We sell garden machines online, straight to householders, with no dealers in between. Customers with sloping, tree-shaded gardens keep asking for an all-wheel-drive robotic lawn mower, and we want one under our own name.

1. Volume: 4,000 a year for at least three years.
2. Lawn: 2,000 m² mown once on a charge. Five hours of mowing at a mean draw of 50 W.
3. Cut: at least 300 mm wide, with blades turning at 4,000 rpm. Height set from a phone, from 30 to 50 mm or wider.
4. It finds its way without a buried wire, also under trees where satellite reception fails.
5. It climbs a 30 degree bank of dry grass, turns on the spot without tearing turf, and keeps every wheel driving with one wheel on a 15 mm root.
6. Size: at most 750 mm long, 560 wide and 350 high. At most 16 kg, so that one person can lift it.
7. It lives outdoors and is hosed down: IP56.
8. It survives 200 N on the stop control, a 300 N knock on the nose and a 100 N push on the lower edge of a side.
9. It meets EN 50636-2-107. The blades stand within 2 s of a stop or a lift, and a broken wire in the stop circuit stops the machine.
10. It backs onto our charging station: two sprung contacts 52 mm apart, 100 mm above the ground, 5 A at 21.6 V nominal.
11. Customers change blades, battery and rear wheels at home with hand tools.
12. Works cost: at most 600 euros, with tooling spread over the three years.
13. The maker is a contract builder of small appliances. It has machining, sheet metal, plastics and assembly under one roof, and regular suppliers for castings, pressings, rubber, springs, extrusions, printed parts, electronics and finishing.

# The design

**What the bank and the lawn ask**

I work with a mass of 14 kg, or 137 N. On a 30 degree bank the slope pulls back with 137 × sin 30 = 69 N. Rolling through grass adds about a tenth of the load on the wheels, 12 N, so the drives must push 81 N continuously.

With a 340 mm cut at 0.53 m/s the mower covers 0.34 × 0.53 × 3,600 = 650 m² an hour, or 3,200 m² in five hours. More than a third can go to overlap and turning before 2,000 m² is in danger. Five hours at 50 W take 250 Wh. Four 3 Ah cells abreast would hold 12 × 21.6 = 259 Wh, or 5.2 h, which leaves almost nothing for a reserve at cut-off or for ageing. I take 3.5 Ah cells, at a higher price: 14 × 21.6 = 302 Wh, or 6 h.

**Four driven wheels that still turn on the spot**

Large rear wheels, 212 mm over the lugs, carry the battery's weight. If the machine turns about the middle of the rear axle, the front wheels, 402 mm ahead, must travel sideways. Plain front wheels would scrape the turf there. Steered ones need two more motors with drivers and pivots, and a wheel 136 mm across and 50 wide sweeps a 145 mm circle as it steers. The cost aim rules them out. I use omni wheels: each has two staggered rows of six rubber rollers, which drive forward and roll freely sideways.

Each rear gearmotor gives 3 N m rated, and each front hub motor 1.5 N m. The rear pair pushes 2 × 3 / 0.106 = 57 N, which isn't enough alone. The front pair adds 2 × 1.5 / 0.068 = 44 N. Together that is 101 N against 81, with twice as much at peak. Nose up on the bank, though, the front wheels carry little weight and can't grip for all of their 44 N. The rear pair must then work somewhat above its rating, within its peak of 113 N.

A rear wheel hangs 19 mm outside the middle of its outer 6001 bearing. If the whole machine rests on one wheel, the 12 mm shaft bends with 137 × 19 = 2,600 N mm, or 15 MPa. The outer bearing sees 137 × 37 / 18 = 280 N. Across a 30 degree bank, 69 N of side force at one tread gives up to 69 × 106 = 7,300 N mm, or 43 MPa and 410 N. Both are little for shaft and bearing.

On a rigid front axle, a root under one wheel would lift another off the ground. Separate springing needs more pivots. One beam on a central pin does the job: it rocks 5.4 degrees each way, which is 22 mm between wheels 234 mm apart.

The pin's two acetal shoes slide in slots, so the whole axle drops 12 mm when the nose is picked up. Two magnets then leave their Hall switches and the drives are cut. A lift by the tail alone is found by a tilt sensor on the main board. It must allow 30 degrees, though, so the rear axle is 402 × sin 30 = 201 mm up before the blades are cut. The rear drives are screwed fast to the tub and can't drop, so the tail needs a sprung feeler on the ground, with a switch that trips as the rear wheels lift, in a place still to be found.

**Two small cutters, not one large one**

One 300 mm cutter at 4,000 rpm has a tip speed of 0.150 × 419 = 63 m/s. Two cutters of 87.5 mm radius reach 37 m/s, so each gram of blade carries about a third of the energy when it meets a stone or has to stop. They also keep the deck short enough for the 270 mm between the front wheels and the battery sump.

The spindles stand 165 mm apart across the machine, so the two cuts overlap by 10 mm. A blade that lags can reach 88.6 mm, and side by side the two circles would collide. I stagger the discs by 71 mm. The spindles are then 179.6 mm apart and 2.4 mm is left. Each motor gives 0.26 N m, or 110 W.

The deck travels from 25 to 60 mm of cut on a Tr8 × 2 lead screw. At 120 rpm that is 4 mm/s. The thread climbs 2 / (π × 7) = 0.09, less than the friction of brass on steel, so the deck stays put without current. Two 10 mm rods take the side load. The bushes of the second rod float 0.5 mm each way, so moulding scatter within that can't jam it. Current limiting holds the lift to 160 N.

**Seeing, touching and stopping**

With wire excluded and satellites unreliable, I buy a dome LiDAR and a camera. The LiDAR stands on the lid and rises through a mound in the spine. The camera sits under a hood ahead of it.

The bumper slides 6 mm against two springs, 14 N rising to about 25 N. Linear Hall sensors report a knock after about 0.7 mm. At the end of travel its slots meet three posts of the fascia, which passes the load to buttresses on the tub.

The stop button presses two normally closed switches in series, one near each end. Either one, or a broken wire, cuts the drive supply without software. A hard blow lands on ribs in the spine and not on the switches. The motor drivers keep their own logic supply, so they can brake by shorting the windings.

**Making 4,000 a year**

Twelve thousand machines pay for injection moulds. Formed sheet covers would need trimming and separate screw bosses. Most outer covers, tub and lid are ASA for sunlight. Deck, guards and rear rims are glass-filled PP for stiffness. Walls are mostly 3 mm with draft. One mould serves both rear rims, and one serves both blade guards, since the second guard is the first turned half round.

The axle beam and the scanner bracket are laser cut and bent, which saves press tools. The eight blades in each machine make 32,000 a year, and those I stamp. Shafts are turned, with bearing seats ground. Motors, battery, scanner, camera, computer, bearings and seals are bought.

**Keeping water out and leads moving**

The main board sits in the tub, the computer hangs under its lid, and the battery has a well underneath. The lid closes on a 4.5 mm sponge cord, pressed to 3 mm by 19 screws. Sponge is soft enough for lid and flange to stay shut between the screws. Most leads leave through 18 mm holes that pass their plugs, and slit grommets are then laid round them. The cutter leads hang in loops for the deck's travel, the front leads for the axle's drop. Two nickel-plated brass studs in the tail wall meet the charging station. Each ring terminal is clamped between two nuts, so no plastic lies in the electrical joint.

**Building and repairing it**

Rear drives, front axle, lift and deck go onto the tub first. Then come fascia, wiring, lid, battery, wheels and skirts, the spine and shell together, the bumper, and last the discs, blades and guards. At home, a blade comes off with one shoulder screw at the open inner side of its disc. The battery is behind six hatch screws. For a rear wheel, the skirt ahead of it comes off first, with four screws, because its end overlaps the tyre. Then the centre cap is prised out and one M6 screw undone.

**Against the brief**

- Lawn: 2,000 m² met on paper, at 3,200 m² before losses. Five hours at 50 W: to be tested. A new pack holds 302 Wh, or 6 h, on paper. Over five hours that leaves 302 / 5 − 50 = 10 W for reserve, ageing and the wheel brakes named below, so it must still be checked against the brakes' draw. So must the cells' peak current, a quarter of the pack's 40 A.
- Cut: met, 340 mm wide, 25 to 60 mm high, 4,000 rpm. The computer's Wi-Fi and Bluetooth link the lift to the phone. At the lowest setting the guards are only 14 mm off the ground and will touch on rough lawns. They must be made shallower, or the lowest setting raised to the brief's 30 mm, which leaves 19.
- Navigation under trees: to be tested.
- Bank: to be tested. The motors' rated thrust is 101 N against 81, but the front wheels are too lightly loaded there to use all of their share, so the rear motors' heating and the grip decide.
- Turning without scuffing: to be tested on soft turf. Root: met, 22 mm against 15.
- Size: met, 665 × 502 × 298 mm against 750 × 560 × 350. Mass: not shown. The 14 kg leave 2 kg for the four brakes and the tail's switch, which must be added up.
- IP56: to be tested, above all the lid and the key seal. Against sunlight all outer PP and PC parts, such as bumper, rear rims, lamps and reflectors, need UV-stabilised grades.
- The 200, 300 and 100 N loads: to be tested. The side push acts up to 92 mm below the skirt's screws, which stand 16 mm apart, and puts 100 × 92 / 16 = 575 N on one of them. At the skirt's front end, 106 mm ahead of the front pair, that can grow by 106 / 200 to 880 N, to be checked against pull-out.
- EN 50636-2-107 and the 2 s stop: missed so far, as the blades run on in a lift by the tail. To be tested once the tail has its switch. Broken stop wire: met by the series circuit.
- Charging station: met, studs 52 mm apart at 100 mm, with 1.5 mm² leads for the 5 A.
- Home service: met, with one screw for a blade, six for the battery and five for a rear wheel. Blade and wheel screws need fresh thread lock.
- Volume: met for the plastics moulds. The roller carriers' makes 8 × 12,000 = 96,000 shots, which hardened steel outlasts. The 24 rubber rollers in each machine make 96,000 a year, so their mould needs several cavities, still to be settled.
- Works cost: not costed. Parts, work and tooling over 12,000 machines must be summed against the 600 euros before release. Omni wheels without steering, shared moulds and laser-cut sheet serve it.

Some weak spots remain. Above 30 degrees the front axle may sink with its wheels still down. If the controller waited there for other signs of a lift, the blades would run on in a real one. So a sunk axle always cuts the drives at once, even if the mower then halts for nothing on banks steeper than the brief's. Whether the axle stays up over bumps on a 30 degree bank is to be tested. There is no mechanical brake: after a stop on a bank the mower will creep, by my estimate under 20 mm/s, and switched off it is held only by gear drag. All four wheel motors need spring-applied brakes, as the rear tyres alone may slide when the nose points down; torque, room, cost and the current that holds them open have to be worked out, and the hold across a bank tested, as the front rollers run free sideways. The model that follows has neither these brakes nor the tail's switch yet; both must be done before release. The shell's nose stands only about 2 mm behind the bumper's face, so a tall obstacle soon meets the shell. The computer therefore slows the mower before any that scanner or camera sees. One they miss can still strike it, so the bumper must come forward until it leads by more than its 6 mm travel.

design.py (build123d, millimetres) builds the pieces and their assembly, and ends with product, the parts list, where each made piece names the folder of its shop programs. Its other words: bodies: what moves as one, the first standing still; joins: how the copies of a body hold; joints: a tree, each at 0 in the pose drawn; stops: copies that meet at the end of a range; couples: gears, screws, belts and cables; followers: pushed along until they touch; rolls: how it runs on the floor; springs: their two ends; cables: drawn only; order: each copy with the way it comes from, and how far; show: about six seconds of the product at work; along: threaded on before the wire is fixed; yearly: how many are made in a year; spec: the ratings, loads, sizes and flows of such a product; drives: what moves each axis. Part 1 of 4:

FILE: design.py
"""RoboBooster an all-wheel-drive robotic lawn mower. x runs across, y from the nose (-) to the tail, the rear axle lies at y = 0."""

import functools
import math

from build123d import *


# ---------------------------------------------------------------- skin
WALL, FLANK_WALL, SPINE_WALL, SHELL_WALL = 3, 2.6, 3.3, 3.6
SEAM = 0.8  # between neighbouring covers
DRAFT, SHUT_DRAFT = 1, 4  # of walls, and of edges along which the mould's halves shut on each other
CORNER_R, ROOT_R = 1.5, 0.8  # inside radii between walls, and at the roots of ribs and bosses
SIDES = (1, -1)  # left and right

# Control net of the white shell, from the middle of the nose to the end of the rear wing; each row runs from the spine out and down
SHELL_NET = [
    [(0, -512, 126), (0, -522, 137), (0, -529, 135), (0, -540, 126), (0, -549, 115), (0, -556, 104), (0, -558, 90), (0, -560, 70)],
    [(20, -509, 127), (24, -519, 138), (26, -526, 136), (31, -539, 127), (36, -549, 115), (41, -556, 104), (44, -558, 90), (45, -560, 70)],
    [(33, -502, 130), (39, -511, 141), (43, -517, 139), (47, -533, 129), (49, -546, 117), (51, -554, 105), (53, -556, 91), (54, -558, 70)],
    [(49, -490, 137), (57, -498, 148), (63, -504, 147), (72, -515, 140), (80, -526, 130), (88, -535, 118), (91, -537, 102), (92, -539, 76)],
    [(60, -472, 146), (71, -480, 158), (80, -485, 157), (96, -494, 150), (113, -503, 150), (128, -513, 141), (131, -515, 122), (132, -517, 95)],
    [(73, -450, 157), (85, -455, 169), (95, -458, 168), (118, -465, 162), (146, -473, 171), (170, -482, 165), (172, -484, 143), (173, -486, 110)],
    [(82, -422, 165), (94, -424, 177), (104, -426, 176), (132, -432, 169), (166, -440, 189), (195, -452, 177), (199, -454, 150), (201, -455, 112)],
    [(87, -390, 169), (99, -390, 181), (108, -391, 181), (136, -394, 172), (169, -398, 190), (195, -402, 176), (199, -403, 148), (201, -404, 110)],
    [(91, -345, 171), (102, -345, 183), (111, -345, 183), (134, -345, 172), (160, -345, 182), (185, -345, 170), (190, -345, 144), (192, -345, 105)],
    [(93, -290, 172), (104, -290, 184), (112, -290, 184), (130, -290, 177), (151, -290, 175), (173, -290, 165), (179, -290, 138), (182, -290, 100)],
    [(94, -235, 172), (104, -235, 184), (112, -235, 184), (132, -235, 183), (152, -235, 178), (172, -235, 166), (179, -235, 142), (182, -235, 100)],
    [(96, -180, 173), (105, -180, 185), (113, -180, 185), (137, -180, 188), (162, -180, 186), (185, -180, 175), (196, -180, 160), (199, -180, 120)],
    [(96, -125, 174), (105, -125, 186), (114, -125, 187), (143, -128, 194), (178, -130, 201), (208, -132, 191), (226, -133, 176), (229, -134, 140)],
    [(96, -80, 176), (105, -80, 188), (115, -80, 189), (148, -84, 201), (188, -88, 223), (228, -92, 209), (249, -94, 191), (251, -95, 155)],
    [(96, -34, 178), (105, -38, 190), (116, -40, 192), (148, -46, 210), (188, -50, 244), (229, -54, 232), (248, -55, 214), (251, -55, 175)],
    [(95, -6, 196), (105, -11, 206), (116, -14, 207), (148, -14, 220), (188, -14, 249), (229, -15, 241), (247, -15, 227), (250, -15, 185)],
    [(93, 7, 226), (104, 2, 234), (116, 4, 230), (148, 8, 233), (188, 14, 251), (229, 18, 244), (247, 18, 230), (250, 18, 186)],
    [(86, 19, 251), (102, 14, 258), (116, 18, 251), (148, 30, 245), (188, 42, 251), (229, 46, 245), (247, 46, 229), (250, 46, 184)],
    [(78, 40, 258), (102, 36, 264), (116, 42, 257), (148, 60, 251), (188, 78, 249), (229, 80, 240), (246, 80, 222), (249, 80, 178)],
]
# Its lower edge seen from the side (y, z), in runs from corner to corner: brow, corner of the eye, wave, sweep, wheel arch
SHELL_EDGE = [
    [(-557, 94), (-538, 106), (-512, 129), (-492, 145), (-468, 159), (-454, 162), (-446, 162)],
    [(-446, 162), (-440, 155), (-436, 140)],
    [(-436, 140), (-400, 144), (-350, 143), (-302, 135), (-260, 128)],
    [(-260, 128), (-235, 139), (-199, 154), (-163, 167), (-132, 175), (-107, 180), (-88, 186)],
    [(-88, 186), (-62, 208), (-28, 225), (6, 232), (39, 232), (67, 226), (100, 214)],
]
ARCH_X, VALLEY_Z = 200, 170  # the arch opens only outboard of ARCH_X
# From above (x, y): the opening round the spine, and the two runs of each wing's trailing edge
SHELL_OPENING = [(0, -524), (23, -521), (42, -511), (58, -497), (71, -477), (81, -452), (89, -418), (95, -365), (99, -290), (101, -205), (103, -120), (104, -55), (102, -10), (96, 15)]
WING_END = [[(96, 15), (120, 21), (140, 29), (158, 40), (172, 47)], [(172, 47), (195, 49), (218, 59), (240, 70), (270, 74)]]
SHELL_POSTS = [(116, -306), (118, -190), (122, -92)]
NOSE_POST, TAIL_POST = (88, -481, 124), (136, 12)

# Control net of the spine, from the nose to the tail; each row runs from the ridge out and down
SPINE_NET = [
    [(0, -530, 108), (10, -530, 108), (20, -528, 108), (30, -524, 108), (40, -519, 108), (48, -513, 108)],
    [(0, -521, 146), (13, -521, 146), (28, -517, 144), (42, -511, 140), (54, -505, 131), (63, -499, 108)],
    [(0, -490, 177), (16, -490, 177), (36, -488, 175), (57, -485, 167), (73, -482, 151), (80, -478, 108)],
    [(0, -440, 201), (18, -440, 201), (43, -440, 198), (69, -440, 191), (89, -440, 168), (95, -440, 108)],
    [(0, -380, 223), (20, -380, 223), (46, -380, 219), (76, -380, 207), (97, -380, 179), (101, -380, 108)],
    [(0, -310, 242), (22, -310, 242), (50, -310, 237), (79, -310, 220), (99, -310, 186), (104, -310, 108)],
    [(0, -230, 255), (24, -230, 255), (54, -230, 250), (84, -230, 232), (100, -230, 192), (105, -230, 108)],
    [(0, -150, 263), (26, -150, 263), (58, -150, 259), (87, -150, 242), (101, -150, 198), (106, -150, 108)],
    [(0, -70, 268), (28, -70, 268), (62, -70, 265), (91, -70, 251), (102, -70, 203), (107, -70, 108)],
    [(0, 22, 270), (30, 20, 270), (66, 10, 268), (95, 2, 258), (103, 0, 205), (107, 0, 108)],
    [(0, 98, 271), (28, 98, 271), (62, 88, 270), (90, 54, 265), (100, 35, 205), (106, 30, 108)],
    [(0, 100, 236), (20, 100, 236), (44, 96, 234), (66, 84, 224), (85, 68, 190), (97, 58, 108)],
    [(0, 101, 180), (18, 101, 180), (38, 99, 178), (58, 92, 172), (76, 82, 150), (89, 72, 108)],
    [(0, 102, 150), (17, 102, 150), (35, 101, 148), (54, 96, 142), (71, 88, 128), (84, 79, 108)],
]

# Control net of the left flank, from the front seam to the wheel arch; each row runs upward
FLANK_NET = [
    [(182, -440, 55), (183, -440, 80), (186, -440, 105), (189, -440, 130), (190, -440, 155), (190, -440, 200)],
    [(178, -395, 55), (181, -395, 80), (190, -395, 105), (194, -395, 130), (193, -395, 155), (188, -395, 200)],
    [(177, -345, 55), (178, -345, 80), (185, -345, 105), (190, -345, 130), (187, -345, 155), (180, -345, 200)],
    [(178, -295, 55), (175, -295, 80), (174, -295, 105), (177, -295, 130), (177, -295, 155), (174, -295, 200)],
    [(183, -245, 55), (176, -245, 80), (170, -245, 105), (172, -245, 130), (176, -245, 155), (176, -245, 200)],
    [(196, -195, 55), (187, -195, 80), (177, -195, 105), (175, -195, 130), (186, -195, 155), (198, -195, 200)],
    [(210, -150, 55), (204, -150, 80), (194, -150, 105), (188, -150, 130), (204, -150, 155), (222, -150, 200)],
    [(217, -120, 55), (217, -120, 80), (221, -120, 105), (230, -120, 130), (232, -120, 155), (234, -120, 200)],
    [(223, -75, 55), (224, -75, 80), (232, -75, 105), (246, -75, 130), (250, -75, 155), (250, -75, 200)],
]

FLANK_SEAM = [(-429, 66), (-416, 94), (-411, 119), (-409, 150)]  # (y, z), between fascia and flank
FLANK_ARCH = [(-107, 66), (-112, 106), (-109, 126), (-98, 154), (-84, 195)]
FLANK_LUGS, FLANK_LUG_Z = [(150, -290), (150, -222), (172, -140)], 118

LIDAR_Y, LIDAR_Z, LIDAR_TILT, LIDAR_HOLE = -285, 266, 10, 67
MOUND_R, MOUND_SLOPE, MOUND_CURVE, MOUND_BLEND = 41, 0.85, 0.018, 14
MOUND_SLOTS, MOUND_SLOT_W = [(46, -42, 42), (52, -48, 42), (58, -54, 42)], 2  # radius, from and to in degrees
GRILLE_Y, GRILLE_SLOTS, GRILLE_PITCH, GRILLE_W, GRILLE_LONG = -446, 23, 7.6, 1.2, 7  # the fine slots round the spine's nose, as wide as the mould's steel needs
HOOD_Y, HOOD_BASE, HOOD_HALF, HOOD_TOP, HOOD_END, HOOD_LEAN = -432, 188, 23, 228, -350, 2
CAMERA_Z, LENS_D, LENS_PITCH = 214, 12, 0.5  # M12 lens mount
PANEL_Z, PANEL_T, PANEL_LEDGE = 272, 2.5, 5
PANEL = [(50, -50, 44), (59, 42, 120), (54, 88, 34)]
PLINTH, PLINTH_Z = [(68, -60, 52), (70, 42, 120), (58, 91, 38)], 240
TAIL_BASE, TAIL_TOP, TAIL_Z = [(181, -28, 18), (181, 104, 18)], [(158, -4, 22), (158, 103, 22)], 200  # the shoulders under the wings
RIM_NOTCH, RIM_NOTCH_LEAN = (10, 5), 30  # each shoulder's rim bridges the head of a lid screw: the notch's width at its roof, and its height over the lid

# Skirt, one row a section: y, outer edge, inner edge, height of the inner edge
SKIRT_NET = [(-440, 190, 182, 69), (-400, 190, 181, 69), (-350, 190, 179, 68), (-316, 190, 178, 68), (-302, 193, 178, 68), (-280, 215, 179, 67), (-246, 236, 182, 67),
             (-206, 248, 191, 67), (-166, 252, 204, 68), (-120, 250, 217, 73), (-66, 248, 226, 77)]
SKIRT_Z, SKIRT_LIP, SKIRT_FRONT = 24, 41, -427
SKIRT_WELLS, SKIRT_PITCH, SKIRT_POST_Z = [(156, -321), (192, -121.5)], 16, 116  # each well has two screws abreast, which take a push on the lip as a couple
SKIRT_POSTS = [(x + side * SKIRT_PITCH / 2, y) for x, y in SKIRT_WELLS for side in SIDES]
SKIRT_GUSSET, SKIRT_LEDGE = 7.5, 68  # gussets lie so far off a well's middle; the height at which the plan is given
SKIRT_PLAN = [(270, -434, 0), (270, -77, 0), (243, -77, 0), (241, -96, 2), (220, -109, 2), (174, -109, 8), (174, -131, 8), (181, -146, 20), (181, -246, 40), (174, -272, 40), (173, -298, 12),
              (138.5, -311, 8), (138.5, -332, 8), (174, -332, 4), (174, -434, 0)]  # its inner edge passes the deck
REFLECTOR = (0.52, 0.88, 2.5, 8.5, 1.5)  # from and to along the skirt, from and to up its slope, thickness

FASCIA_Z, FASCIA_TOP_Z = 79, 165
FASCIA = [(37, -541, 16), (63, -527, 14), (83, -497, 8), (154, -480, 16), (178, -460, 22), (183, -436, 40), (183, -380, 0)]
FASCIA_TOP = [(37, -544, 16), (65, -530, 14), (84, -500, 8), (155, -483, 16), (180, -462, 22), (191, -436, 40), (193, -380, 0)]
FASCIA_BACK = [(176, -370, 0), (176, -440, 20), (158, -476, 12), (100, -476, 6), (86, -464, 6), (60, -464, 10), (50, -448, 8)]  # its floor leaves the wheels free
FASCIA_POST = (36, -461, 120)
FASCIA_RIBS = [((87, -486.5), (86, -495), 30), ((82.8, -479), (41.2, -463), 12), ((35.5, -466.6), (30, -540), 17)]  # from, to, height: they tie the wells to the wall and to each other

# The lamp's face at four heights, and the outlines of housing, chevron and strip on the flat that carries them
LAMP_FACE = [(70, [(70, -508), (162, -495), (181, -472), (191, -452), (192, -400)]), (105, [(70, -507), (162, -495), (185, -472), (196, -452), (197, -400)]),
             (138, [(70, -504), (159, -493), (186, -470), (197, -451), (198, -400)]), (172, [(70, -498), (152, -487), (176, -465), (186, -448), (188, -400)])]
LAMP_OUTLINE = [(-4, 2, 1), (79, 2, 3), (108, 23, 70), (124.5, 52, 14), (111, 75, 2)]
CHEVRON = [(28, 8, 2.5), (78, 8, 4), (104, 28, 60), (118.5, 51.5, 1.5), (114.5, 55.5, 1.5), (97, 34, 60), (70, 18, 14), (28, 14, 2.5)]
STRIP, STRIP_FACE = [(13, 28, 0), (27, 31, 0), (72, 56, 1), (72, 63, 1), (11, 31, 0)], [(11, 20), (72, 9)]
LAMP_TAIL = [(26, -30), (36, -38), (46, -57), (56, -57), (62, -41), (72, -32)]  # (y, z): the housing's tail has a blunt rim, where it would run out to a feather edge
LAMP_CORNER_R = 1  # inside the housing
CHEVRON_PROUD = 1.8  # over the lamp's face
CHEVRON_GATE, GATE_NOTCH = ((CHEVRON[0][0] + CHEVRON[1][0]) / 2, CHEVRON[0][1]), (4, 1.2)  # a notch in the housing's window passes the stub of the chevron's gate
LAMP_WALL, LAMP_SCREWS, LIGHTS = 2.2, [(38, 21), (60, 32)], [(0, 12), (18, 4)]  # the windows for the amber and the white lights

BUMPER = [(53, -559, 3), (181, -494, 45), (209, -400, 0)]
BUMPER_Z, BUMPER_NOTCH_Z, BUMPER_END_Z, BUMPER_TOP, BUMPER_END, BUMPER_TRAVEL = 36, 45, 28, 78.6, -435, 6
BUMPER_NOTCH, COMB_Z, COMB_BACK = (-552, -456), 41, 0.6  # the comb's rail and end blocks stand back under the bumper's edge
BUMPER_BACK = [(172, -380, 0), (172, -464, 10), (162, -479, 8), (100, -479, 8), (84, -466, 8)]
TEETH, TOOTH_X, TOOTH_PITCH, TOOTH_Z, TOOTH_LONG = 9, 67, 14.2, 33, 17
CORNER_TOOTH = 32  # the last tooth is turned, so that it makes no lump with the wall
BUMPER_GUIDES, GUIDE_D, GUIDE_Z = [(0, -520), (62, -486)], 9.4, BUMPER_TOP - WALL - 0.3
BUMPER_SWING = 2  # side play of the middle slot, so that a knock on one corner swings the bumper onto its sensor
SPRING_X, SPRING_Y, SPRING_Z, SPRING_D, SPRING_FITTED = 24, -528, 73.8, 9, 32
FINGER, FINGER_Z, SPRING_CAGED = (5, 3.4), 63, SPRING_FITTED + 1  # the fascia's ramped fingers take the springs over from their troughs
BUMP_SENSOR = (47, -508)  # 9 mT at rest, 13 after 1 mm and 33 at the end of the travel; 3 mT over the rest value, at 0.7 mm, count as a knock

# ---------------------------------------------------------------- screws in plastics
BOSS, PILOT, CLEAR = 8.4, 3.3, 4.6  # TAPPING 4.2
SMALL_BOSS, SMALL_PILOT, SMALL_CLEAR = 6, 2.3, 3.3  # TAPPING 2.9

MAGNET_SEAT, BUSH_SEAT, BEARING_SEAT = 5.94, 13.92, 27.92  # for a 6 mm magnet, a 14 mm bush and a 6001 bearing, each of which is also shut in along its axis
PITCH = {3: 0.5, 4: 0.7, 5: 0.8, 6: 1}
CENTRE_DEEP, DRILL_POINT = 2.2, 118

# ---------------------------------------------------------------- chassis
RIM_Z, SUMP_Z, MID_Z, NOSE_Z, TUB_DRAFT = 155, 48, 135, 99, 0.7
FLANGE_Z, SEAL_Z = RIM_Z - WALL, RIM_Z + 3
LID_TOP = SEAL_Z + WALL
TUB = [(53, -452, 26), (68, -330, 80), (68, -52, 10), (163, -52, 10), (163, 85, 14)]  # outside of its wall, at the rim
SHELF = [(67, -467.5, 41), (84, -336, 8), (171, -330, 6), (171, -312, 6), (152, -298, 20), (152, -200, 30), (178.5, -150, 12), (207, -130, 8), (207, -113, 6), (178.5, -108, 6), (178.5, 100.5, 28)]
NOSE_STEP, SUMP_STEP = -343, -64
LID_EDGE, LID_LIP, SEAL_AT, SEAL_D, SEAL_GROOVE = 16, 10, 1.6, 4.5, 5.1  # the sponge cord is squeezed by a third; it is soft enough for lid and flange to stay shut between the screws
SHOULDER_SCREW = (173.5, 54)  # the lid screw that stands under the rim of the spine's shoulder
LID_SCREWS = [(0, -462.5), (68.5, -412), (78, -335), (78.5, -245), (78.5, -155), (90, -62.5), (168.6, -55.1), SHOULDER_SCREW, (135, 95.5), (45, 95.5)]
DOME, DOME_Z, DOME_NOSE = [(51, -450, 24), (66, -330, 80), (66, 83, 16)], 200, [(-452, 168), (-350, 200)]
BATTERY, BATTERY_Y, BATTERY_LEAD = (116, 74, 78), 14, 42  # 6S4P of 18650 cells
BATTERY_SOCKET = (18, 9)
VOLTS = 21.6
WELL_ROOF = SUMP_Z + BATTERY[2] + 0.2
HATCH, HATCH_SCREWS, HATCH_GAP = (160, 120), [(46, -37), (72, BATTERY_Y), (46, 65)], 2
CONTACT_X, CONTACT_Z, CONTACT_STUD, CONTACT_LONG, THIN_NUT = 26, 100, 5, 18, 2.5
MAIN_BOARD, MAIN_Y, MAIN_Z, MAIN_HOLES, BOARD_T = (116, 140), -34, 148, [(52, -62), (52, 11), (52, 62)], 1.6
SOCKETS = {"battery": (0, 39), "charge": (27, 63), "lift": (-34, -64), "keys": (0, -64), "computer": (34, -64), "home": (-6, -54),
           **{f"{hand} {use}": (side * x, y) for side, hand in zip(SIDES, ("left", "right"))
              for use, x, y in (("rear", 53, 44), ("front", 53, 25), ("cutter", 53, -14), ("cutter bus", 53, -26), ("lamp", 41, -54), ("bumper", 30, -54), ("axle", 18, -54))}}  # on the main board
COMPUTER, COMPUTER_Y, COMPUTER_Z, COMPUTER_HOLES = (84, 56), -300, 186, [(37, -23), (37, 23)]
BRACKET_T, BRACKET_R, BRACKET_WIDE, BRACKET_FLAT, BRACKET_FOOT, BRACKET_FEET = 2, 3, 60, 33, 22, (22, 48)
GASKET, GASKET_CORNER, GASKET_WINDOW, GASKET_BAR = (132, 88, 3), 8, (52, 72), 12  # squeezed by a third; the bar holds the battery up
GROMMET_HOLE, VENT_HOLE, SOCKET_THREAD = 18, 11, 16  # every plug passes a grommet's hole; the slit grommet is then laid round the lead
NOSE_GROMMETS, AXLE_GROMMETS, DECK_GROMMETS = [(side * 38, -431, NOSE_Z) for side in SIDES], [(side * 28, -359, NOSE_Z) for side in SIDES], [(48, -166, MID_Z), (-48, -234, MID_Z)]
LID_GROMMETS, LID_SOCKETS, VENT = [(46, -216), (-46, -222)], [(-38, -138), (46, -178)], (0, -110)  # scanner and speaker; keys and camera
CUTTER_LEAD_D, LEAD_D, THIN_LEAD_D, TWIN = 6, 5, 3, 3  # the leads that pass a grommet; two thin ones lie so far off its middle
SPEAKER, ANTENNA = (-46, LIDAR_Y), (-16, -184)  # the speaker lies under the slots of the mound

# ---------------------------------------------------------------- rear drive; its pieces are drawn along z, which is the machine's x
WHEEL_R, TYRE_R, DRUM_R, TYRE_IN, TYRE_OUT, LUGS, SPOKE_TURN = 106, 94, 88.5, 187, 237, 20, 70
COVER_R, HUB_CAP_R, CENTRE_CAP_R, HALF_WIDTH = 91.5, 39, 14, 251
DISH, COVER_SCREW_R = 233, 62
CAP_CORNER_R, COVER_RELIEF = 1.2, 0.6  # the cover's bore is chamfered to pass the radius on the hub cap's flange
CAP_SLEEVE, CAP_SLEEVE_WALL = HALF_WIDTH - 12, 1.5  # the centre cap's legs catch behind the end of a sleeve in the hub cap
CAP_LEGS, CAP_SLIT, CAP_LEG_ROOT, CAP_BARB = 6, 2, HALF_WIDTH - 3, 0.7
DISH_LINES, DISH_LINKS = (62, 69, 76), [(-14, 0), (-7, 1), (0, 0), (7, 1), (14, 0)]  # fine grooves in each of the cover's windows: radii of the arcs; angle and row of the links
PAD, DRIVE_PLATE, DRIVE_HOLE, DRIVE_SCREW, DRIVE_BOSS, GEARBOX_CIRCLE = 163.2, 78, 66, 31, 12, 51
SHAFT_D, SHAFT_SEAT, SHAFT_FLAT, SEAL_TRACK, SEAL_OUT, SPIGOT_D, SPIGOT_FLAT = 12, 12.01, 9, 17, 30, 10, 8.5
SHAFT_IN, SPIGOT_END, SHAFT_COLLAR, HUB_IN, HUB_OUT = 152, 166, 197, 208, 231.5
SHAFT_OUT = HUB_OUT + 0.1  # the wheel's washer is drawn onto steel, not onto the plastic hub
SHOULDER_D, SEAL_LEAD_IN = 15, 20  # the seal goes on last, over a cone at the hub's end of its track
BEARINGS, BEARING_D, BEARING_W = (171, 189), 28, 8  # 6001

# ---------------------------------------------------------------- front axle
FRONT_Y, OMNI_R, ROLLERS, ROLLER_AT, ROLLER_HALF = -402, 68, 6, 56, 19
CARRIER_T, CARRIER_HIGH, CARRIER_IN, CARRIER_SCREW_R, HUB_MOTOR_D = 4, 12.5, 92, 36, 60
ROLLER_PIN = (4, 50)
BEAM_T, BEAM_R, BEAM_HALF, BEAM_WIDE, BEAM_TOP, BEAM_SIDE, BEAM_END = 2.5, 2.5, 80, 23, 23.5, 34.5, 43
STATOR_D, STATOR_PILOT, STATOR_SCREW, BEAM_CABLE, ROCK, BUSH_D = 36, GROMMET_HOLE, 10, (57, 3), 5.4, 12
PIVOT_D, BUFFER_X, DROP = 10, 45, 12  # lifted off the ground, the whole axle drops by its weight
SHOE, SHOE_T, SHOE_KEY, SHOE_IN = (40, 14), 4, 15.6, BEAM_WIDE + 0.2  # a shoe's width and its reach below the pin; its square key slides in the lug's slot
LUG_IN, LUG_T, LUG_FOOT = SHOE_IN + SHOE_T + 0.4, 4, OMNI_R - DROP - 14
DROP_MAGNET, DROP_SENSOR = (10, 5), 12  # over the pin, where rocking hardly moves them: 50 mT on the ground, 6 with the axle dropped

# ---------------------------------------------------------------- cutting deck; its pieces have z = 0 at the blades
CUT_WIDTH, CUT_LOW, CUT_HIGH, CUT_NOW = 340, 25, 60, 45
DECK_Y, CUT_R = -200, 87.5
STAGGER = (-33, 38)  # the right disc lies so far behind the left that their blades pass each other however they swing
DISCS = [(side * (CUT_WIDTH / 2 - CUT_R), y) for side, y in zip(SIDES, STAGGER)]
DECK_Z, DECK_R, CUTTER_D, CUTTER_CIRCLE = 22, 95, 62, 46
DECK_FOOT, DECK_BEVEL = 6, (12, 16)  # its wall ends over the blades; its edge is bevelled to rise between the flanks
GUARD_Z, GUARD_ARC, GUARD_BARS, GUARD_BAR, GUARD_EARS = -11, 77, range(27, 88, 12), (3, 6), (-62, 33, 62)  # a cage under the outer side of each disc, with gaps of 9
DECK_TOP = DECK_Z + WALL
ROD_SEAT = DECK_TOP + 1.5  # the rods stand in the cones that the drill leaves
RODS, ROD_D, ROD_SOCKET, ROD_CLIP = [(-28, -58), (28, 58)], 10, 47, 128
TOWER, TOWER_D, TOWER_FLOOR = (108, 152), (18.4, 20.4), 7  # lower and upper end of the tub's guide towers
BUSH_FLOAT = 0.5  # the second tower's bushes float so far each way along the line between the rods
NUT_Z, NUT_SCREW, LEAD, LIFT_SCREW, LEAD_TIP = 66, 12, 2, 12, 78.5
LIFT_Z, LIFT_SEAL, CUP_Z = MID_Z + WALL, (29, 1.5), LEAD_TIP - CUT_HIGH - 1.5
HOME_MAGNET, DRIVER_HOLE = (-27, 0, 69), 9
DISC_R, BLADES, BLADE_AT = 70, 4, 60
BLADE, BLADE_EYE, BLADE_HOLE, BLADE_BEVEL = (35, 18, 0.8), 8, 6.3, 22
HUB_Z, HUB_D, HUB_CIRCLE, SPINDLE_D = 9, 36, 26, 8

# ---------------------------------------------------------------- controls
STOP_Y, STOP, STOP_TOP, STOP_TRAVEL, STOP_PEG = 57, (45, 21), 281, 3, 26
STOP_SWITCH, STOP_SWITCH_X, PLUNGER, PLUNGER_TRAVEL = (5.3, 13.3, 6.5), 33, (2.2, 2.4), 2  # each opens 0.8 into its plunger's travel
HOOK, HOOK_BARB, HOOK_ROOM, HOOK_LEAD_IN = (5, 1.2), 0.4, 0.15, 1.4  # a snap hook at each end of a switch: width and thickness at its root
STOP_RIB, STOP_RIB_Y, STOP_REST = (39, 48), 4, PANEL_Z - 2 - STOP_TRAVEL  # ribs in the spine take the blow on the button
CAP_RIB = 7  # two ribs inside the cap lie so far off its middle, and carry a blow to its ends
KEYS = [(0, -22, 22), (19.5, -2, 16), (-19.5, -2, 16)]  # x, y, diameter
KEY_BOARD, KEY_BOARD_Y, KEY_BOARD_Z, KEY_BOSSES = (58, 42), -13.5, 262, [(19, -25), (0, 2)]
KEY_BOX, KEY_BOX_Z, TRAY_WALL, TRAY_Z, TRAY_SCREWS = (63, 47, 12), 248, 2.4, 258.6, [(39.5, -15), (33, 34)]  # the mat's rim seals the tray's box; the stop button's springs and switches stand on its plate
TRAY = [(44, -24, 8), (44, 4, 8), (38, 30, 20), (38, 68, 6)]
MAT_T, MAT_RIM, MAT_SQUEEZE = 1.2, 2.6, 0.7
MAT_BEAD, MAT_BEAD_LEAN = 0.9, 8  # the mat is of 40 Shore A, and its rim a narrow bead: its width at the root, and the lean of its flanks
PANEL_FRAME, PANEL_FRAME_ROOM = (1.6, 12), 0.4  # a rib round the key box keeps the panel flat on the mat: its thickness and depth
KEY_SOCKET, STOP_SOCKET, LAMP_PADS = (-13, 4.5), (13, 4.5), (0, -8.5)  # on the backs of their boards
COLLAR, DOME_R, DOME_TOP, DOME_CAP = (31.6, 41), 24.5, 30, 23
LIDAR_BODY, LIDAR_BASE, LIDAR_HOLES = 58, -42, (22, 18)


# ================================================================ forms that several pieces use
def sin(degrees):
    return math.sin(math.radians(degrees))


def cos(degrees):
    return math.cos(math.radians(degrees))


def tan(degrees):
    return math.tan(math.radians(degrees))


def polar(r, degrees):
    return r * cos(degrees), r * sin(degrees)


def pairs(places):
    """Each place, and its mirror image on the other side."""
    return [(side * p[0], *p[1:]) for p in places for side in ((1, -1) if p[0] else (1,))]


def whole(half):
    """A closed outline from its +x half."""
    return [*half, *((-p[0], *p[1:]) for p in half[::-1] if p[0])]


def oblong(width, length, r, x=0, y=0):
    return [(x + i * width / 2, y + j * length / 2, r) for i, j in ((1, -1), (1, 1), (-1, 1), (-1, -1))]


def outline(corners, z=0, grow=0):
    """A closed wire through corners (x, y, radius), anticlockwise, grown outward."""
    ends, edges = [], []
    for a, b, c in zip(corners[-1:] + corners[:-1], corners, corners[1:] + corners[:1]):
        come, go = Vector(b[0] - a[0], b[1] - a[1]).normalized(), Vector(c[0] - b[0], c[1] - b[1]).normalized()
        turn = math.degrees(math.atan2(come.cross(go).Z, come.dot(go)))
        out = Vector(come.Y + go.Y, -come.X - go.X).normalized()
        corner = Vector(b[0], b[1], z) + out * (grow / cos(turn / 2))
        r = max(b[2] + math.copysign(1, turn) * grow, 0.3) if len(b) > 2 and b[2] else 0
        reach = r * tan(abs(turn) / 2)
        ends.append((corner - come * reach, r and corner - out * math.copysign(r / cos(turn / 2) - r, turn), corner + go * reach))
    for (start, middle, end), following in zip(ends, ends[1:] + ends[:1]):
        if middle:
            edges.append(Edge.make_three_point_arc(start, middle, end))
        if (following[0] - end).length > 1e-6:
            edges.append(Edge.make_line(end, following[0]))
    return Wire(edges)


def drafted(corners, z0, z1, grow=0, draft=DRAFT):
    """A prism that has the outline at z0 and narrows toward z1."""
    if not draft:
        return Solid.extrude(Face(outline(corners, z0, grow)), (0, 0, z1 - z0))
    return Solid.make_loft([outline(corners, z0, grow), outline(corners, z1, grow - abs(z1 - z0) * tan(draft))], ruled=True)


def slab(x0, x1, y0, y1, z0, z1):
    return Solid.make_box(x1 - x0, y1 - y0, z1 - z0, Plane((x0, y0, z0)))


def post(x, y, z0, z1, d, draft=0.6):
    """A round post that is d across at z0 and widens toward z1."""
    plane, high = Plane((x, y, z0), x_dir=(0.6, 0.8, 0), z_dir=(0, 0, z1 - z0)), abs(z1 - z0)
    return Solid.make_cone(d / 2, d / 2 + high * tan(draft), high, plane) if draft else Solid.make_cylinder(d / 2, high, plane)


def pin(x, y, z0, z1, d):
    return post(x, y, z0, z1, d, 0)


def cored(x, y, mouth, end, d):
    """A moulded hole that is d across at its mouth and narrows toward its end."""
    return post(x, y, mouth, end, d, -0.6)


def rib(a, b, z0, z1, thick=2):
    """A rib from a to b that is rooted at z0."""
    along = Vector(b[0] - a[0], b[1] - a[1]).normalized() * (thick / 2)
    corners = [(p[0] + s * along.Y, p[1] - s * along.X) for p, s in ((a, 1), (b, 1), (b, -1), (a, -1))]
    return drafted(corners, z0, z1, draft=0.6)


def gusset(a, b, root, tip, thick=2.4):
    """A rib that reaches from root to tip at a, and runs out at b."""
    along = Vector(b[0] - a[0], b[1] - a[1])
    slope = Plane((*a, tip), z_dir=along.normalized() * abs(root - tip) + Vector(0, 0, math.copysign(along.length, tip - root)))
    return rib(a, b, root, tip + math.copysign(1, tip - root), thick).split(slope, Keep.BOTTOM)


def inside_corners(part, *heights):
    """The edges at which two faces meet in a sharp inside corner; with heights, those that lie level at one of them."""
    faces, corners = {}, ShapeList()
    for face in part.faces():
        for edge in face.edges():
            other = faces.setdefault(edge, face)
            if other is not face and (not heights or any(all(abs((edge @ t).Z - z) < 0.01 for t in (0, 0.5, 1)) for z in heights)):
                here, there = face.normal_at(edge @ 0.5), other.normal_at(edge @ 0.5)
                if here.get_angle(there) > 45 and here.cross(there).dot(edge % 0.5) < 0:
                    corners.append(edge)
    return corners


def turned(profile):
    """The solid that a profile of (radius, z) sweeps round the z axis."""
    return Solid.revolve(Face(Wire.make_polygon([(r, 0, z) for r, z in profile])), 360, Axis.Z)


def run_of(points):
    return Edge.make_spline(points) if len(points) > 2 else Edge.make_line(*points)


def closed(runs, place):
    """A face inside smooth runs, joined end to end by straight lines."""
    runs, edges = [[Vector(place(*p)) for p in run] for run in runs], []
    for run, following in zip(runs, runs[1:] + runs[:1]):
        edges += [run_of(run)] if len(run) > 1 else []
        edges += [Edge.make_line(run[-1], following[0])] if (run[-1] - following[0]).length > 1e-6 else []
    return Face(Wire(edges))


def across(runs, x0, x1, lift=0):
    """A side view of (y, z) runs, drawn across the machine."""
    return Solid.extrude(closed(runs, lambda y, z: (x0, y, z + lift)), (x1 - x0, 0, 0))


def knots_for(count):
    return [min(max(k - 3, 0), count - 3) for k in range(count + 4)]


@functools.cache
def weights(count, t):
    """What each control point of a cubic spline counts at t, from 0 to 1."""
    k, t = knots_for(count), min(max(t, 0), 1 - 1e-12) * (count - 3)
    w = [float(a <= t < b) for a, b in zip(k, k[1:])]
    for d in (1, 2, 3):
        w = [(a and a * (t - k[i]) / (k[i + d] - k[i])) + (b and b * (k[i + d + 1] - t) / (k[i + d + 1] - k[i + 1])) for i, (a, b) in enumerate(zip(w, w[1:]))]
    return [(i, v) for i, v in enumerate(w) if v]


def on_net(net, u, v):
    near = [(a * b, net[i][j]) for i, a in weights(len(net), u) for j, b in weights(len(net[0]), v)]
    return tuple(sum(w * p[k] for w, p in near) for k in range(3))


def sunk(surface, u, v, depth):
    """The point that lies depth under a surface."""
    if not depth:
        return surface(u, v)
    along, over = Vector(surface(u + 1e-3, v)) - Vector(surface(u - 1e-3, v)), Vector(surface(u, v + 1e-3)) - Vector(surface(u, v - 1e-3))
    return tuple(Vector(surface(u, v)) + along.cross(over).normalized() * depth)


def skin(surface, depth, rows, columns):
    """A smooth face that lies depth under a surface, lofted through rows."""
    sections = [Edge.make_spline([sunk(surface, i / rows, j / columns, depth) for j in range(columns + 1)], parameters=list(range(columns + 1))) for i in range(rows + 1)]
    return Shell.make_loft([Wire([e]) for e in sections]).face()


def walled(outer, inner):
    """The wall between two faces of one shape."""
    rims = [Face.make_surface_from_curves(a, b) for a, b in zip(outer.edges(), inner.edges())]
    return Solid(Shell([outer, inner, *rims])).fix()


def mirrored(points):
    return [(-p[0], *p[1:]) for p in points]


def larger(a, b, blend):
    """The larger of two heights, with the corner between them rounded."""
    return max(a, b) + blend * max(1 - abs(a - b) / blend, 0) ** 3 / 6


SHELL_ROWS = [mirrored(row) for row in SHELL_NET[:0:-1]] + SHELL_NET
SPINE_ROWS = [mirrored(row[:0:-1]) + row for row in SPINE_NET]


def on_shell(u, v):
    return on_net(SHELL_ROWS, u, v)


def on_flank(u, v):
    return on_net(FLANK_NET, 1 - u, v)


def on_spine(u, v):
    """The spine, with the scanner's mound blended into it."""
    x, y, z = on_net(SPINE_ROWS, 0.01 + 0.98 * u, 0.01 + 0.98 * v)
    out = larger(math.hypot(x, y - LIDAR_Y) - MOUND_R, -4, 8)
    return x, y, larger(z, LIDAR_Z + (y - LIDAR_Y) * tan(LIDAR_TILT) - MOUND_SLOPE * out - MOUND_CURVE * out * abs(out), MOUND_BLEND)


def well(x, y, z0, z1, depth, pitch=0):
    """A hollow cone that rises from a floor at z0 to a seat at z1, for one screw or two at a pitch; depth under its upper side."""
    d = 15 - 1.7 * depth
    return drafted(oblong(d + pitch, d, d / 2 - 0.4, x, y), z1 - depth, z0, draft=-DRAFT) if pitch else post(x, y, z1 - depth, z0, d, DRAFT)


def keyed(z0, z1, d, flat):
    """A round with one flat toward +y, flat across."""
    return pin(0, 0, z0, z1, d).cut(slab(-d, d, flat - d / 2, d, z0 - 1, z1 + 1))


def facet(surface, depth, x=None, y=None, z=None):
    """The plane that touches a surface, depth under it, where two of its coordinates are given."""
    def miss(uv):
        return sum((a - b) ** 2 for a, b in zip(surface(*uv), (x, y, z)) if b is not None)

    u, v = min(((i / 60, j / 20) for i in range(1, 60) for j in range(1, 20)), key=miss)
    for step in (0.02, 0.005, 0.0012, 0.0003):
        u, v = min(((u + i * step, v + j * step) for i in range(-3, 4) for j in range(-3, 4)), key=miss)
    return Plane(sunk(surface, u, v, depth), z_dir=Vector(surface(u, v)) - Vector(sunk(surface, u, v, 1)))


# ================================================================ shell and spine
def under_edge(lift=0, x0=-300, x1=300):
    """All that lies below the shell's lower edge."""
    return across([[(-600, 94)], *SHELL_EDGE, [(130, 214)], [(130, 0)], [(-600, 0)]], x0, x1, lift)


def under_shell(lift=0):
    """The same, but for the valleys between spine and wheel arches."""
    return under_edge(lift).cut(drafted(oblong(2 * ARCH_X, 600, 0, 0, 118), 260, VALLEY_Z, draft=4))


@functools.cache
def shell_skin(depth):
    return skin(on_shell, depth, 84, 20)


def shell_form(depth):
    return Solid.extrude(shell_skin(depth), (0, 0, -400))


def screw_boss(long):
    return post(0, 0, 0, long, BOSS).cut(cored(0, 0, 0, min(long, 45), PILOT))


def beneath(plane):
    return plane * slab(-100, 100, -100, 100, -150, 0)


def shell_bosses():
    return [(x, y, SEAL_Z) for x, y in pairs(SHELL_POSTS)] + pairs([NOSE_POST, (*TAIL_POST, TAIL_Z)])


@functools.cache
def make_shell():
    opening = [mirrored(SHELL_OPENING[:0:-1]) + SHELL_OPENING, *WING_END, [(270, 120)], [(-270, 120)], *(mirrored(run[::-1]) for run in WING_END[::-1])]
    with BuildPart() as shell:
        add(walled(shell_skin(0), shell_skin(SHELL_WALL)))
        add(under_shell(), mode=Mode.SUBTRACT)
        extrude(closed(opening, lambda x, y: (x, y, 100)), 200, dir=(0, 0, 1), mode=Mode.SUBTRACT)
        add([Pos(x, y, z) * screw_boss(70) & beneath(facet(on_shell, SHELL_WALL - 1.2, x, y)) for x, y, z in shell_bosses()])
    return shell.part


LIDAR_PLACE = Location((0, LIDAR_Y, LIDAR_Z), (LIDAR_TILT, 0, 0))
CAMERA_PLACE = Location((0, HOOD_Y, CAMERA_Z), (90 - HOOD_LEAN, 0, 0))


def hood(depth):
    """The camera's hood: an arch that runs back into the spine."""
    front = Plane((CAMERA_PLACE * Pos(0, HOOD_BASE - CAMERA_Z, -depth)).position, x_dir=(1, 0, 0), z_dir=(0, -cos(HOOD_LEAN), sin(HOOD_LEAN)))
    back, arches = Plane((0, HOOD_END - depth, HOOD_BASE), x_dir=(1, 0, 0), z_dir=(0, -1, 0)), []
    for plane, half, top in ((front, HOOD_HALF, HOOD_TOP), (back, HOOD_HALF + 6, HOOD_TOP - 1)):
        shoulder, high = half - depth, top - HOOD_BASE - depth
        arch = Edge.make_spline([plane.from_local_coords((shoulder * cos(a), high * sin(a) ** 0.85)) for a in range(20, 161, 20)], parameters=list(range(8)))
        arches.append(Wire([arch, *Wire.make_polygon([arch @ 1, plane.from_local_coords((-shoulder, -depth)), plane.from_local_coords((shoulder, -depth)), arch @ 0], close=False).edges()]))
    return Solid.make_loft(arches, ruled=True)


@functools.cache
def spine_form(depth):
    """The spine's solid with its hood, plinth and shoulders, depth under the outside; inside, their upper edges are rounded."""
    blocks = [Solid.make_loft([outline(whole(PLINTH), PLINTH_Z - depth, -depth), outline(whole(PANEL), PANEL_Z - depth, 0.4 - depth)], ruled=True),
              Solid.make_loft([outline(whole(TAIL_BASE), RIM_Z - depth, 2 - depth), outline(whole(TAIL_TOP), TAIL_Z - depth, -depth)], ruled=True)]
    if depth == SPINE_WALL:
        blocks = [block.fillet(CORNER_R, block.faces().sort_by(Axis.Z)[-1].edges()) for block in blocks]
    with BuildPart() as form:
        add(Solid.extrude(skin(on_spine, depth, 72, 48), (0, 0, -400 - depth)))
        add(LIDAR_PLACE * pin(0, 0, -depth, 20, 110), mode=Mode.SUBTRACT)
        add([hood(depth), *blocks])
    return form.part


def under_spine(lift=0):
    """All that lies below the spine's rim: it dips at the nose, steps over the lid at the tail, and is notched there over a lid screw on each side."""
    y, half, rim, roof = SHOULDER_SCREW[1], RIM_NOTCH[0] / 2, LID_TOP + 0.4, LID_TOP + RIM_NOTCH[1]
    foot = half + (roof - rim) * tan(RIM_NOTCH_LEAN)
    notch = [(y - foot, rim), (y - half, roof, CORNER_R), (y + half, roof, CORNER_R), (y + foot, rim)]
    return Pos(0, 0, lift) * side_view([(-620, 118), (-540, 118), (-440, RIM_Z), (-78, RIM_Z), (-72, rim), *notch, (180, rim), (180, -330), (-620, -330)], -260, 260)


def grille():
    """Slots that fan round the nose, evenly spaced along the shell's opening."""
    edge, slots = Edge.make_spline([(x, y) for x, y in mirrored(SHELL_OPENING[:0:-1]) + SHELL_OPENING]), []
    for k in range(GRILLE_SLOTS):
        at = edge.position_at(0.5 + (k - GRILLE_SLOTS // 2) * GRILLE_PITCH / edge.length)
        inward = (Vector(0, GRILLE_Y) - at).normalized()
        slot = drafted(oblong(GRILLE_LONG, GRILLE_W, 0), 176, 126, 0.25, 0.55)
        slots.append(Plane(at + inward * (GRILLE_LONG / 2 + 2), x_dir=inward, z_dir=(0, 0, 1)) * slot)
    return slots


def mound_slots():
    slots = []
    for r, start, end in MOUND_SLOTS:
        section = Face(Wire.make_polygon([(r + side * (MOUND_SLOT_W / 2 + grow), 0, z) for side, grow, z in ((-1, -0.3, 222), (1, -0.3, 222), (1, 0.3, 276), (-1, 0.3, 276))]))
        slots += [Pos(0, LIDAR_Y) * Rot(0, 0, turn) * Solid.revolve(section, end - start, Axis.Z) for turn in (start, 180 - end)]
    return slots

@functools.cache
def spine_moulding():
    rests = [rib((side * STOP_RIB[0], STOP_Y + y), (side * 76, STOP_Y + y), PANEL_Z + 2, STOP_REST - 8, 2.6) for side in SIDES for y in (STOP_RIB_Y, -STOP_RIB_Y)]
    with BuildPart() as spine:
        add(spine_form(0).cut(under_spine()))
        fillet([edge for edge in inside_corners(spine.part) if edge.center().Y > HOOD_END and edge.center().Z > LID_TOP + 1], CORNER_R)
        add(spine_form(SPINE_WALL).cut(under_spine(-2), *rests), mode=Mode.SUBTRACT)
        add(drafted(oblong(2 * STOP_RIB[1], 2 * STOP_RIB_Y + 4, 0, 0, STOP_Y), STOP_REST, PANEL_Z + 1, draft=-1), mode=Mode.SUBTRACT)
        ears = [slab(abs(facet(on_spine, SPINE_WALL / 2, y=y, z=RIM_Z + 1).origin.X), x + 9, y - 9, y + 9, RIM_Z, SEAL_Z) for x, y in SHELL_POSTS]
        add(ears + [ear.mirror(Plane.YZ) for ear in ears])
        add([pin(0, LIDAR_Y, 250, 290, LIDAR_HOLE), drafted(whole(PANEL), PANEL_Z - 4, PANEL_Z + 1, -PANEL_LEDGE, 0).cut(*rests), *grille(), *mound_slots(),
             *(pin(x, y, RIM_Z - 2, SEAL_Z + 1, CLEAR) for x, y in pairs(SHELL_POSTS)), *(pin(x, y, TAIL_Z - 5, TAIL_Z + 1, CLEAR) for x, y in pairs([TAIL_POST]))], mode=Mode.SUBTRACT)
    return spine.part


def make_spine():
    with BuildPart() as spine:
        add(spine_moulding())
        add(CAMERA_PLACE * pin(0, 0, -SPINE_WALL - 1, 1, LENS_D + 0.2), mode=Mode.SUBTRACT)
    return spine.part


# ================================================================ flanks and skirts
def skirt_row(t):
    return [sum(w * SKIRT_NET[i][k] for i, w in weights(len(SKIRT_NET), t)) for k in range(4)]


def skirt_section(t, depth):
    """Lip, chamfer, slope and ledge at t along the skirt, depth under the outside."""
    y, outer, inner, high = skirt_row(t)
    line = [Vector(x, z) for x, z in ((outer + 0.9, 10), (outer, SKIRT_LIP), (outer - 2.5, SKIRT_LIP + 3.5), (inner + 1, high), (130, high))]
    normals = [(b - a).normalized().cross(Vector(0, 0, -1)) for a, b in zip(line, line[1:])]
    mitres = [(a + b) / (1 + a.dot(b)) for a, b in zip(normals[:1] + normals, normals + normals[-1:])]
    return [Vector(p.X + m.X * depth, y, p.Y + m.Y * depth) for p, m in zip(line, mitres)]


@functools.cache
def skirt_form(depth):
    """The skirt's solid, depth under the outside. Its inside is rounded behind the chamfer and under the ledge."""
    sections = []
    for foot, lip, edge, crest, end in (skirt_section(k / 48, depth) for k in range(49)):
        knee = larger(Axis(foot, lip - foot).intersect(Axis(crest, edge - crest)).Z, lip.Z - 2.5, 2)
        bends = [(lip.X, knee, WALL), (crest.X, crest.Z, CORNER_R)] if depth == WALL else [(p.X, p.Z) for p in (lip, edge, crest)]
        sections.append(Plane.XZ.offset(-foot.Y) * outline([(foot.X, foot.Z), *bends, (end.X - depth, end.Z), (130 - depth, foot.Z - depth)]))
    with BuildPart() as form:
        add(Solid.make_loft(sections))
        add(drafted(oblong(400, 100, 0, 200, SKIRT_FRONT - 50), 90, 0, depth + 1.2), mode=Mode.SUBTRACT)
    return form.part


def skirt_plan():
    """The skirt's free edges lean, as the mould's halves shut on each other along them."""
    return drafted(SKIRT_PLAN, SKIRT_Z, 90, (SKIRT_LEDGE - SKIRT_Z) * tan(SHUT_DRAFT), SHUT_DRAFT)


def skirt_wells(depth):
    return [well(x, y, 50, SKIRT_POST_Z, depth, SKIRT_PITCH) for x, y in SKIRT_WELLS]


def skirt_gussets():
    """Two under each well, which carry its long walls on down to the lip."""
    gussets = []
    for x, y in SKIRT_WELLS:
        _, lip, _, ledge = min((skirt_row(k / 96) for k in range(97)), key=lambda row: abs(row[0] - y))
        gussets += [gusset((lip + 1, y + side * SKIRT_GUSSET), (x - SKIRT_PITCH / 2 - 2, y + side * SKIRT_GUSSET), ledge - 1.5, SKIRT_Z - 7, 2.4) for side in SIDES]
    return gussets


@functools.cache
def make_left_skirt():
    with BuildPart() as skirt:
        add([skirt_form(0) & skirt_plan(), *skirt_wells(0)])
        add(skirt_form(WALL).cut(*skirt_gussets()), mode=Mode.SUBTRACT)
        fillet(inside_corners(skirt.part), ROOT_R)
        add([hollow.fillet(ROOT_R, hollow.faces().sort_by(Axis.Z)[-1].edges()) for hollow in skirt_wells(WALL)], mode=Mode.SUBTRACT)
        add([pin(x, y, SKIRT_POST_Z - 5, SKIRT_POST_Z + 1, CLEAR) for x, y in SKIRT_POSTS], mode=Mode.SUBTRACT)
    return skirt.part


def other_hand(piece):
    with BuildPart() as mirror_image:
        add(mirror(piece, Plane.YZ, mode=Mode.PRIVATE))
    return mirror_image.part


def make_right_skirt():
    return other_hand(make_left_skirt())


def reflector_section(t, low, high, below, above):
    edge, crest = skirt_section(t, 0)[2:4]
    up = (crest - edge).normalized()
    return Wire.make_polygon([edge + up * s + Vector(0, 0, h) for s, h in ((low, below), (high, below), (high, above), (low, above))])


@functools.cache
def make_left_reflector():
    start, end, low, high, thick = REFLECTOR
    with BuildPart() as reflector:
        add(Solid.make_loft([reflector_section(start + (end - start) * k / 18, low, high, 0.06, thick + 0.3) for k in range(19)]))
    return reflector.part


def make_right_reflector():
    return other_hand(make_left_reflector())


@functools.cache
def flank_skin(depth):
    return skin(on_flank, depth, 48, 15)


def along_x(x, y, z):
    """A place whose z axis points out of the machine on the side of x."""
    return Location((x, y, z), (0, math.copysign(90, x), 0))


@functools.cache
def make_left_flank():
    sill = [(y, high + 0.4) for y, _, _, high in (skirt_row(k / 12) for k in range(13))]
    side = [[(y + SEAM, z) for y, z in FLANK_SEAM[::-1]], FLANK_ARCH, [(-409, 195)]]
    with BuildPart() as flank:
        add(walled(flank_skin(0), flank_skin(FLANK_WALL)))
        add(across(side, 150, 280), mode=Mode.INTERSECT)
        add(under_edge(-SEAM, 140, 290), mode=Mode.INTERSECT)
        add(across([sill, [(-60, 40)], [(-450, 40)]], 150, 280), mode=Mode.SUBTRACT)
        add([along_x(x, y, FLANK_LUG_Z) * screw_boss(70) & beneath(facet(on_flank, FLANK_WALL - 0.9, y=y, z=FLANK_LUG_Z)) for x, y in FLANK_LUGS])
    return flank.part


def make_right_flank():
    return other_hand(make_left_flank())


# ================================================================ fascia, lamps and bumper
def lamp_plane(side):
    """The flat of the fascia that carries a lamp; z points out of it."""
    a, b, c = (Vector(side * p[0], p[1], z) for p, z in ((FASCIA[2], FASCIA_Z), (FASCIA[3], FASCIA_Z), (FASCIA_TOP[2], FASCIA_TOP_Z)))
    return Plane(a, x_dir=(b - a) * side, z_dir=(b - a).cross(c - a) * side)


LAMP = {side: lamp_plane(side) for side in (1, -1)}


@functools.cache
def fascia_body(depth):
    low = [(x0 + (x1 - x0) * depth / 86, y0 + (y1 - y0) * depth / 86, r) for (x0, y0, r), (x1, y1, _) in zip(FASCIA, FASCIA_TOP)]
    return Solid.make_loft([outline(whole([*low[:-1], (low[-1][0], low[-1][1] + 3 * depth)]), FASCIA_Z + depth, -depth),
                            outline(whole([*FASCIA_TOP[:-1], (FASCIA_TOP[-1][0], FASCIA_TOP[-1][1] + 3 * depth)]), FASCIA_TOP_Z + depth / 10, -depth)], ruled=True)


def fascia_form(depth):
    """The fascia's tray, less the wells that reach up to the chassis and the shell."""
    return fascia_body(depth).cut(*(well(x, y, 70, z, WALL - depth) for x, y, z in pairs([FASCIA_POST, NOSE_POST])))


def behind_seam(ahead=0):
    return across([[(y - ahead, z) for y, z in FLANK_SEAM], [(-405, 200)], [(-300, 200)], [(-300, 66)]], -260, 260)


def finger(x):
    """It reaches through the bumper's trough, behind the spring; its ramp pushes the spring off the trough's end."""
    face, ramp = SPRING_Y + SPRING_FITTED, SPRING_Z - SPRING_D / 2 - 0.5
    side = [(face - 1, FASCIA_Z + 2), (face - 1, ramp + 2.5), (face + 2.2, FINGER_Z - 0.5), (face + 6, FINGER_Z - 0.5), (face + 6, FASCIA_Z + 2)]
    return drafted(oblong(*FINGER, 0, x, face + FINGER[1] / 2), FASCIA_Z + 1, FINGER_Z, 0.02, 0.6) & across([[p] for p in side], x - 5, x + 5)


@functools.cache
def fascia_moulding():
    floor = FASCIA_Z + WALL
    with BuildPart() as fascia:
        add(fascia_form(0))
        add(fascia_form(WALL), mode=Mode.SUBTRACT)
        fillet(inside_corners(fascia.part, floor), CORNER_R)
        add(under_edge(-SEAM), mode=Mode.INTERSECT)
        add([behind_seam(), drafted(whole(FASCIA_BACK[::-1]), FASCIA_Z - 1, floor + CORNER_R + 0.5, draft=0)], mode=Mode.SUBTRACT)
        add([boss for x, y in pairs(BUMPER_GUIDES) for boss in (post(x, y, GUIDE_Z, floor - 1, GUIDE_D - 0.1), post(x, y, floor + 11.5, floor - 1, BOSS - 0.6))])
        # A knock on the bumper passes through this rim into the tub's buttresses
        add(rib((-17, FASCIA_BACK[-1][1] - 1.4), (17, FASCIA_BACK[-1][1] - 1.4), floor - 1, floor + 8, 2.6))
        add([finger(side * SPRING_X) for side in SIDES])
        add([rib((side * a[0], a[1]), (side * b[0], b[1]), floor - 1, floor + high, 2.2) for side in SIDES for a, b, high in FASCIA_RIBS])
        add([cored(x, y, GUIDE_Z, floor + 9.2, PILOT) for x, y in pairs(BUMPER_GUIDES)] + [pin(x, y, z - 5, z + 1, CLEAR) for x, y, z in pairs([FASCIA_POST, NOSE_POST])], mode=Mode.SUBTRACT)
    return fascia.part


LAMP_PITCH = math.dist(*LAMP_SCREWS)


def lamp_centre(side):
    """The place midway between a lamp's screws, with x toward one of them."""
    (x0, y0), (x1, y1) = LAMP_SCREWS
    return LAMP[side].location * Pos(side * (x0 + x1) / 2, (y0 + y1) / 2) * Rot(0, 0, side * math.degrees(math.atan2(y1 - y0, x1 - x0)))


def lamp_holes():
    """Place and size of the holes for each lamp's screws and lights."""
    return [(lamp_centre(side) * Pos(x, y), d) for side in SIDES for x, y, d in (*pairs([(LAMP_PITCH / 2, 0, SMALL_CLEAR)]), *((0, y, d) for y, d in LIGHTS))]


def make_fascia():
    with BuildPart() as fascia:
        add(fascia_moulding())
        add([place * pin(0, 0, 1, -WALL - 1, d) for place, d in lamp_holes()], mode=Mode.SUBTRACT)
    return fascia.part


@functools.cache
def lamp_form(depth):
    """The left lamp's face, in the frame of its seat."""
    sections = []
    for z, run in LAMP_FACE:
        corners = [(x, y, r) for (x, y), r in zip(run, (0, 4, 40, 30, 0))]
        sections.append(outline([*corners, (60, run[-1][1], 0)], z, -depth))
    return LAMP[1].to_local_coords(Solid.make_loft(sections))


def lamp_seat(depth=0):
    return LAMP[1].to_local_coords(fascia_body(depth))


def lamp_prism(corners, grow=0):
    return drafted(corners, -62, 30, grow + 1.04, 0.8)


def under_tail(lift=0):
    return across([[p] for p in ((-40, LAMP_TAIL[0][1]), *LAMP_TAIL, (130, LAMP_TAIL[-1][1]), (130, -120), (-40, -120))], -60, 200, lift)


@functools.cache
def make_left_lamp_housing():
    with BuildPart() as housing:
        add(lamp_form(0) & lamp_prism(LAMP_OUTLINE))
        add(lamp_form(LAMP_WALL) & lamp_prism([(x, y, max(r, LAMP_WALL + LAMP_CORNER_R)) for x, y, r in LAMP_OUTLINE], -LAMP_WALL), mode=Mode.SUBTRACT)
        fillet(inside_corners(housing.part), LAMP_CORNER_R)
        add(Compound([post(x, y, -1, 30, SMALL_BOSS).cut(cored(x, y, -1, 16, SMALL_PILOT)) for x, y in LAMP_SCREWS]).intersect(lamp_form(LAMP_WALL - 0.4)).solids())
        window = lamp_prism(CHEVRON).fuse(drafted(oblong(*GATE_NOTCH, 0, *CHEVRON_GATE), 0, 30, 0.2, 0.8))
        add([lamp_seat(), window.cut(lamp_form(LAMP_WALL + 1)), under_tail()], mode=Mode.SUBTRACT)
    return housing.part


def make_right_lamp_housing():
    return other_hand(make_left_lamp_housing())


@functools.cache
def make_left_chevron():
    with BuildPart() as chevron:
        add(lamp_form(-CHEVRON_PROUD) & lamp_prism(CHEVRON, -0.14))
        add(lamp_form(LAMP_WALL - 0.3), mode=Mode.SUBTRACT)
    return chevron.part


def make_right_chevron():
    return other_hand(make_left_chevron())


def strip_form(depth):
    (x0, high0), (x1, high1) = STRIP_FACE
    top = Plane((x0, 0, high0 - depth), z_dir=(high0 - high1, 0, x1 - x0))
    return drafted(STRIP, -depth, 34, -depth).split(top, Keep.BOTTOM)


@functools.cache
def make_left_lamp_strip():
    with BuildPart() as strip:
        add(strip_form(0))
        add(strip_form(1.6), mode=Mode.SUBTRACT)
    return strip.part


def make_right_lamp_strip():
    return other_hand(make_left_lamp_strip())


def bumper_form(depth, trough_draft=0.6):
    rings = [outline(whole(BUMPER), z, grow - depth) for z, grow in ((20 - depth, 0.8), (BUMPER_TOP - 3.6 - depth * 0.4, -0.4), (BUMPER_TOP - depth, -3.4 + depth * 0.45))]
    troughs = [drafted(oblong(SPRING_D + 1, SPRING_CAGED, 0, x, SPRING_Y + SPRING_CAGED / 2), SPRING_Z - SPRING_D / 2 - 0.2 - depth * 0.8, 82, depth * 0.8, -trough_draft) for x in (SPRING_X, -SPRING_X)]
    return Solid.make_loft(rings, ruled=True).cut(*troughs)


def under_bumper(lift=0):
    """All that lies below the bumper's lower edge, which is notched for the teeth."""
    start = BUMPER_NOTCH[0]
    edge = [(-620, BUMPER_Z), (start, BUMPER_Z), (start + 1.5, BUMPER_NOTCH_Z), (-340, BUMPER_NOTCH_Z), (-340, -20), (-620, -20)]
    return across([[p] for p in edge], -270, 270, lift)


def bumper_end(ahead=0):
    # The ends lean, as the mould's halves shut on each other between them
    return drafted(oblong(600, 100, 0, 0, BUMPER_END + 50), 90, 10, ahead + (90 - BUMPER_NOTCH_Z) * tan(SHUT_DRAFT), SHUT_DRAFT)


def side_view(corners, x0, x1):
    """An outline of (y, z, radius), drawn across the machine."""
    return Plane.YZ.offset(x0) * drafted(corners, 0, x1 - x0, draft=0)
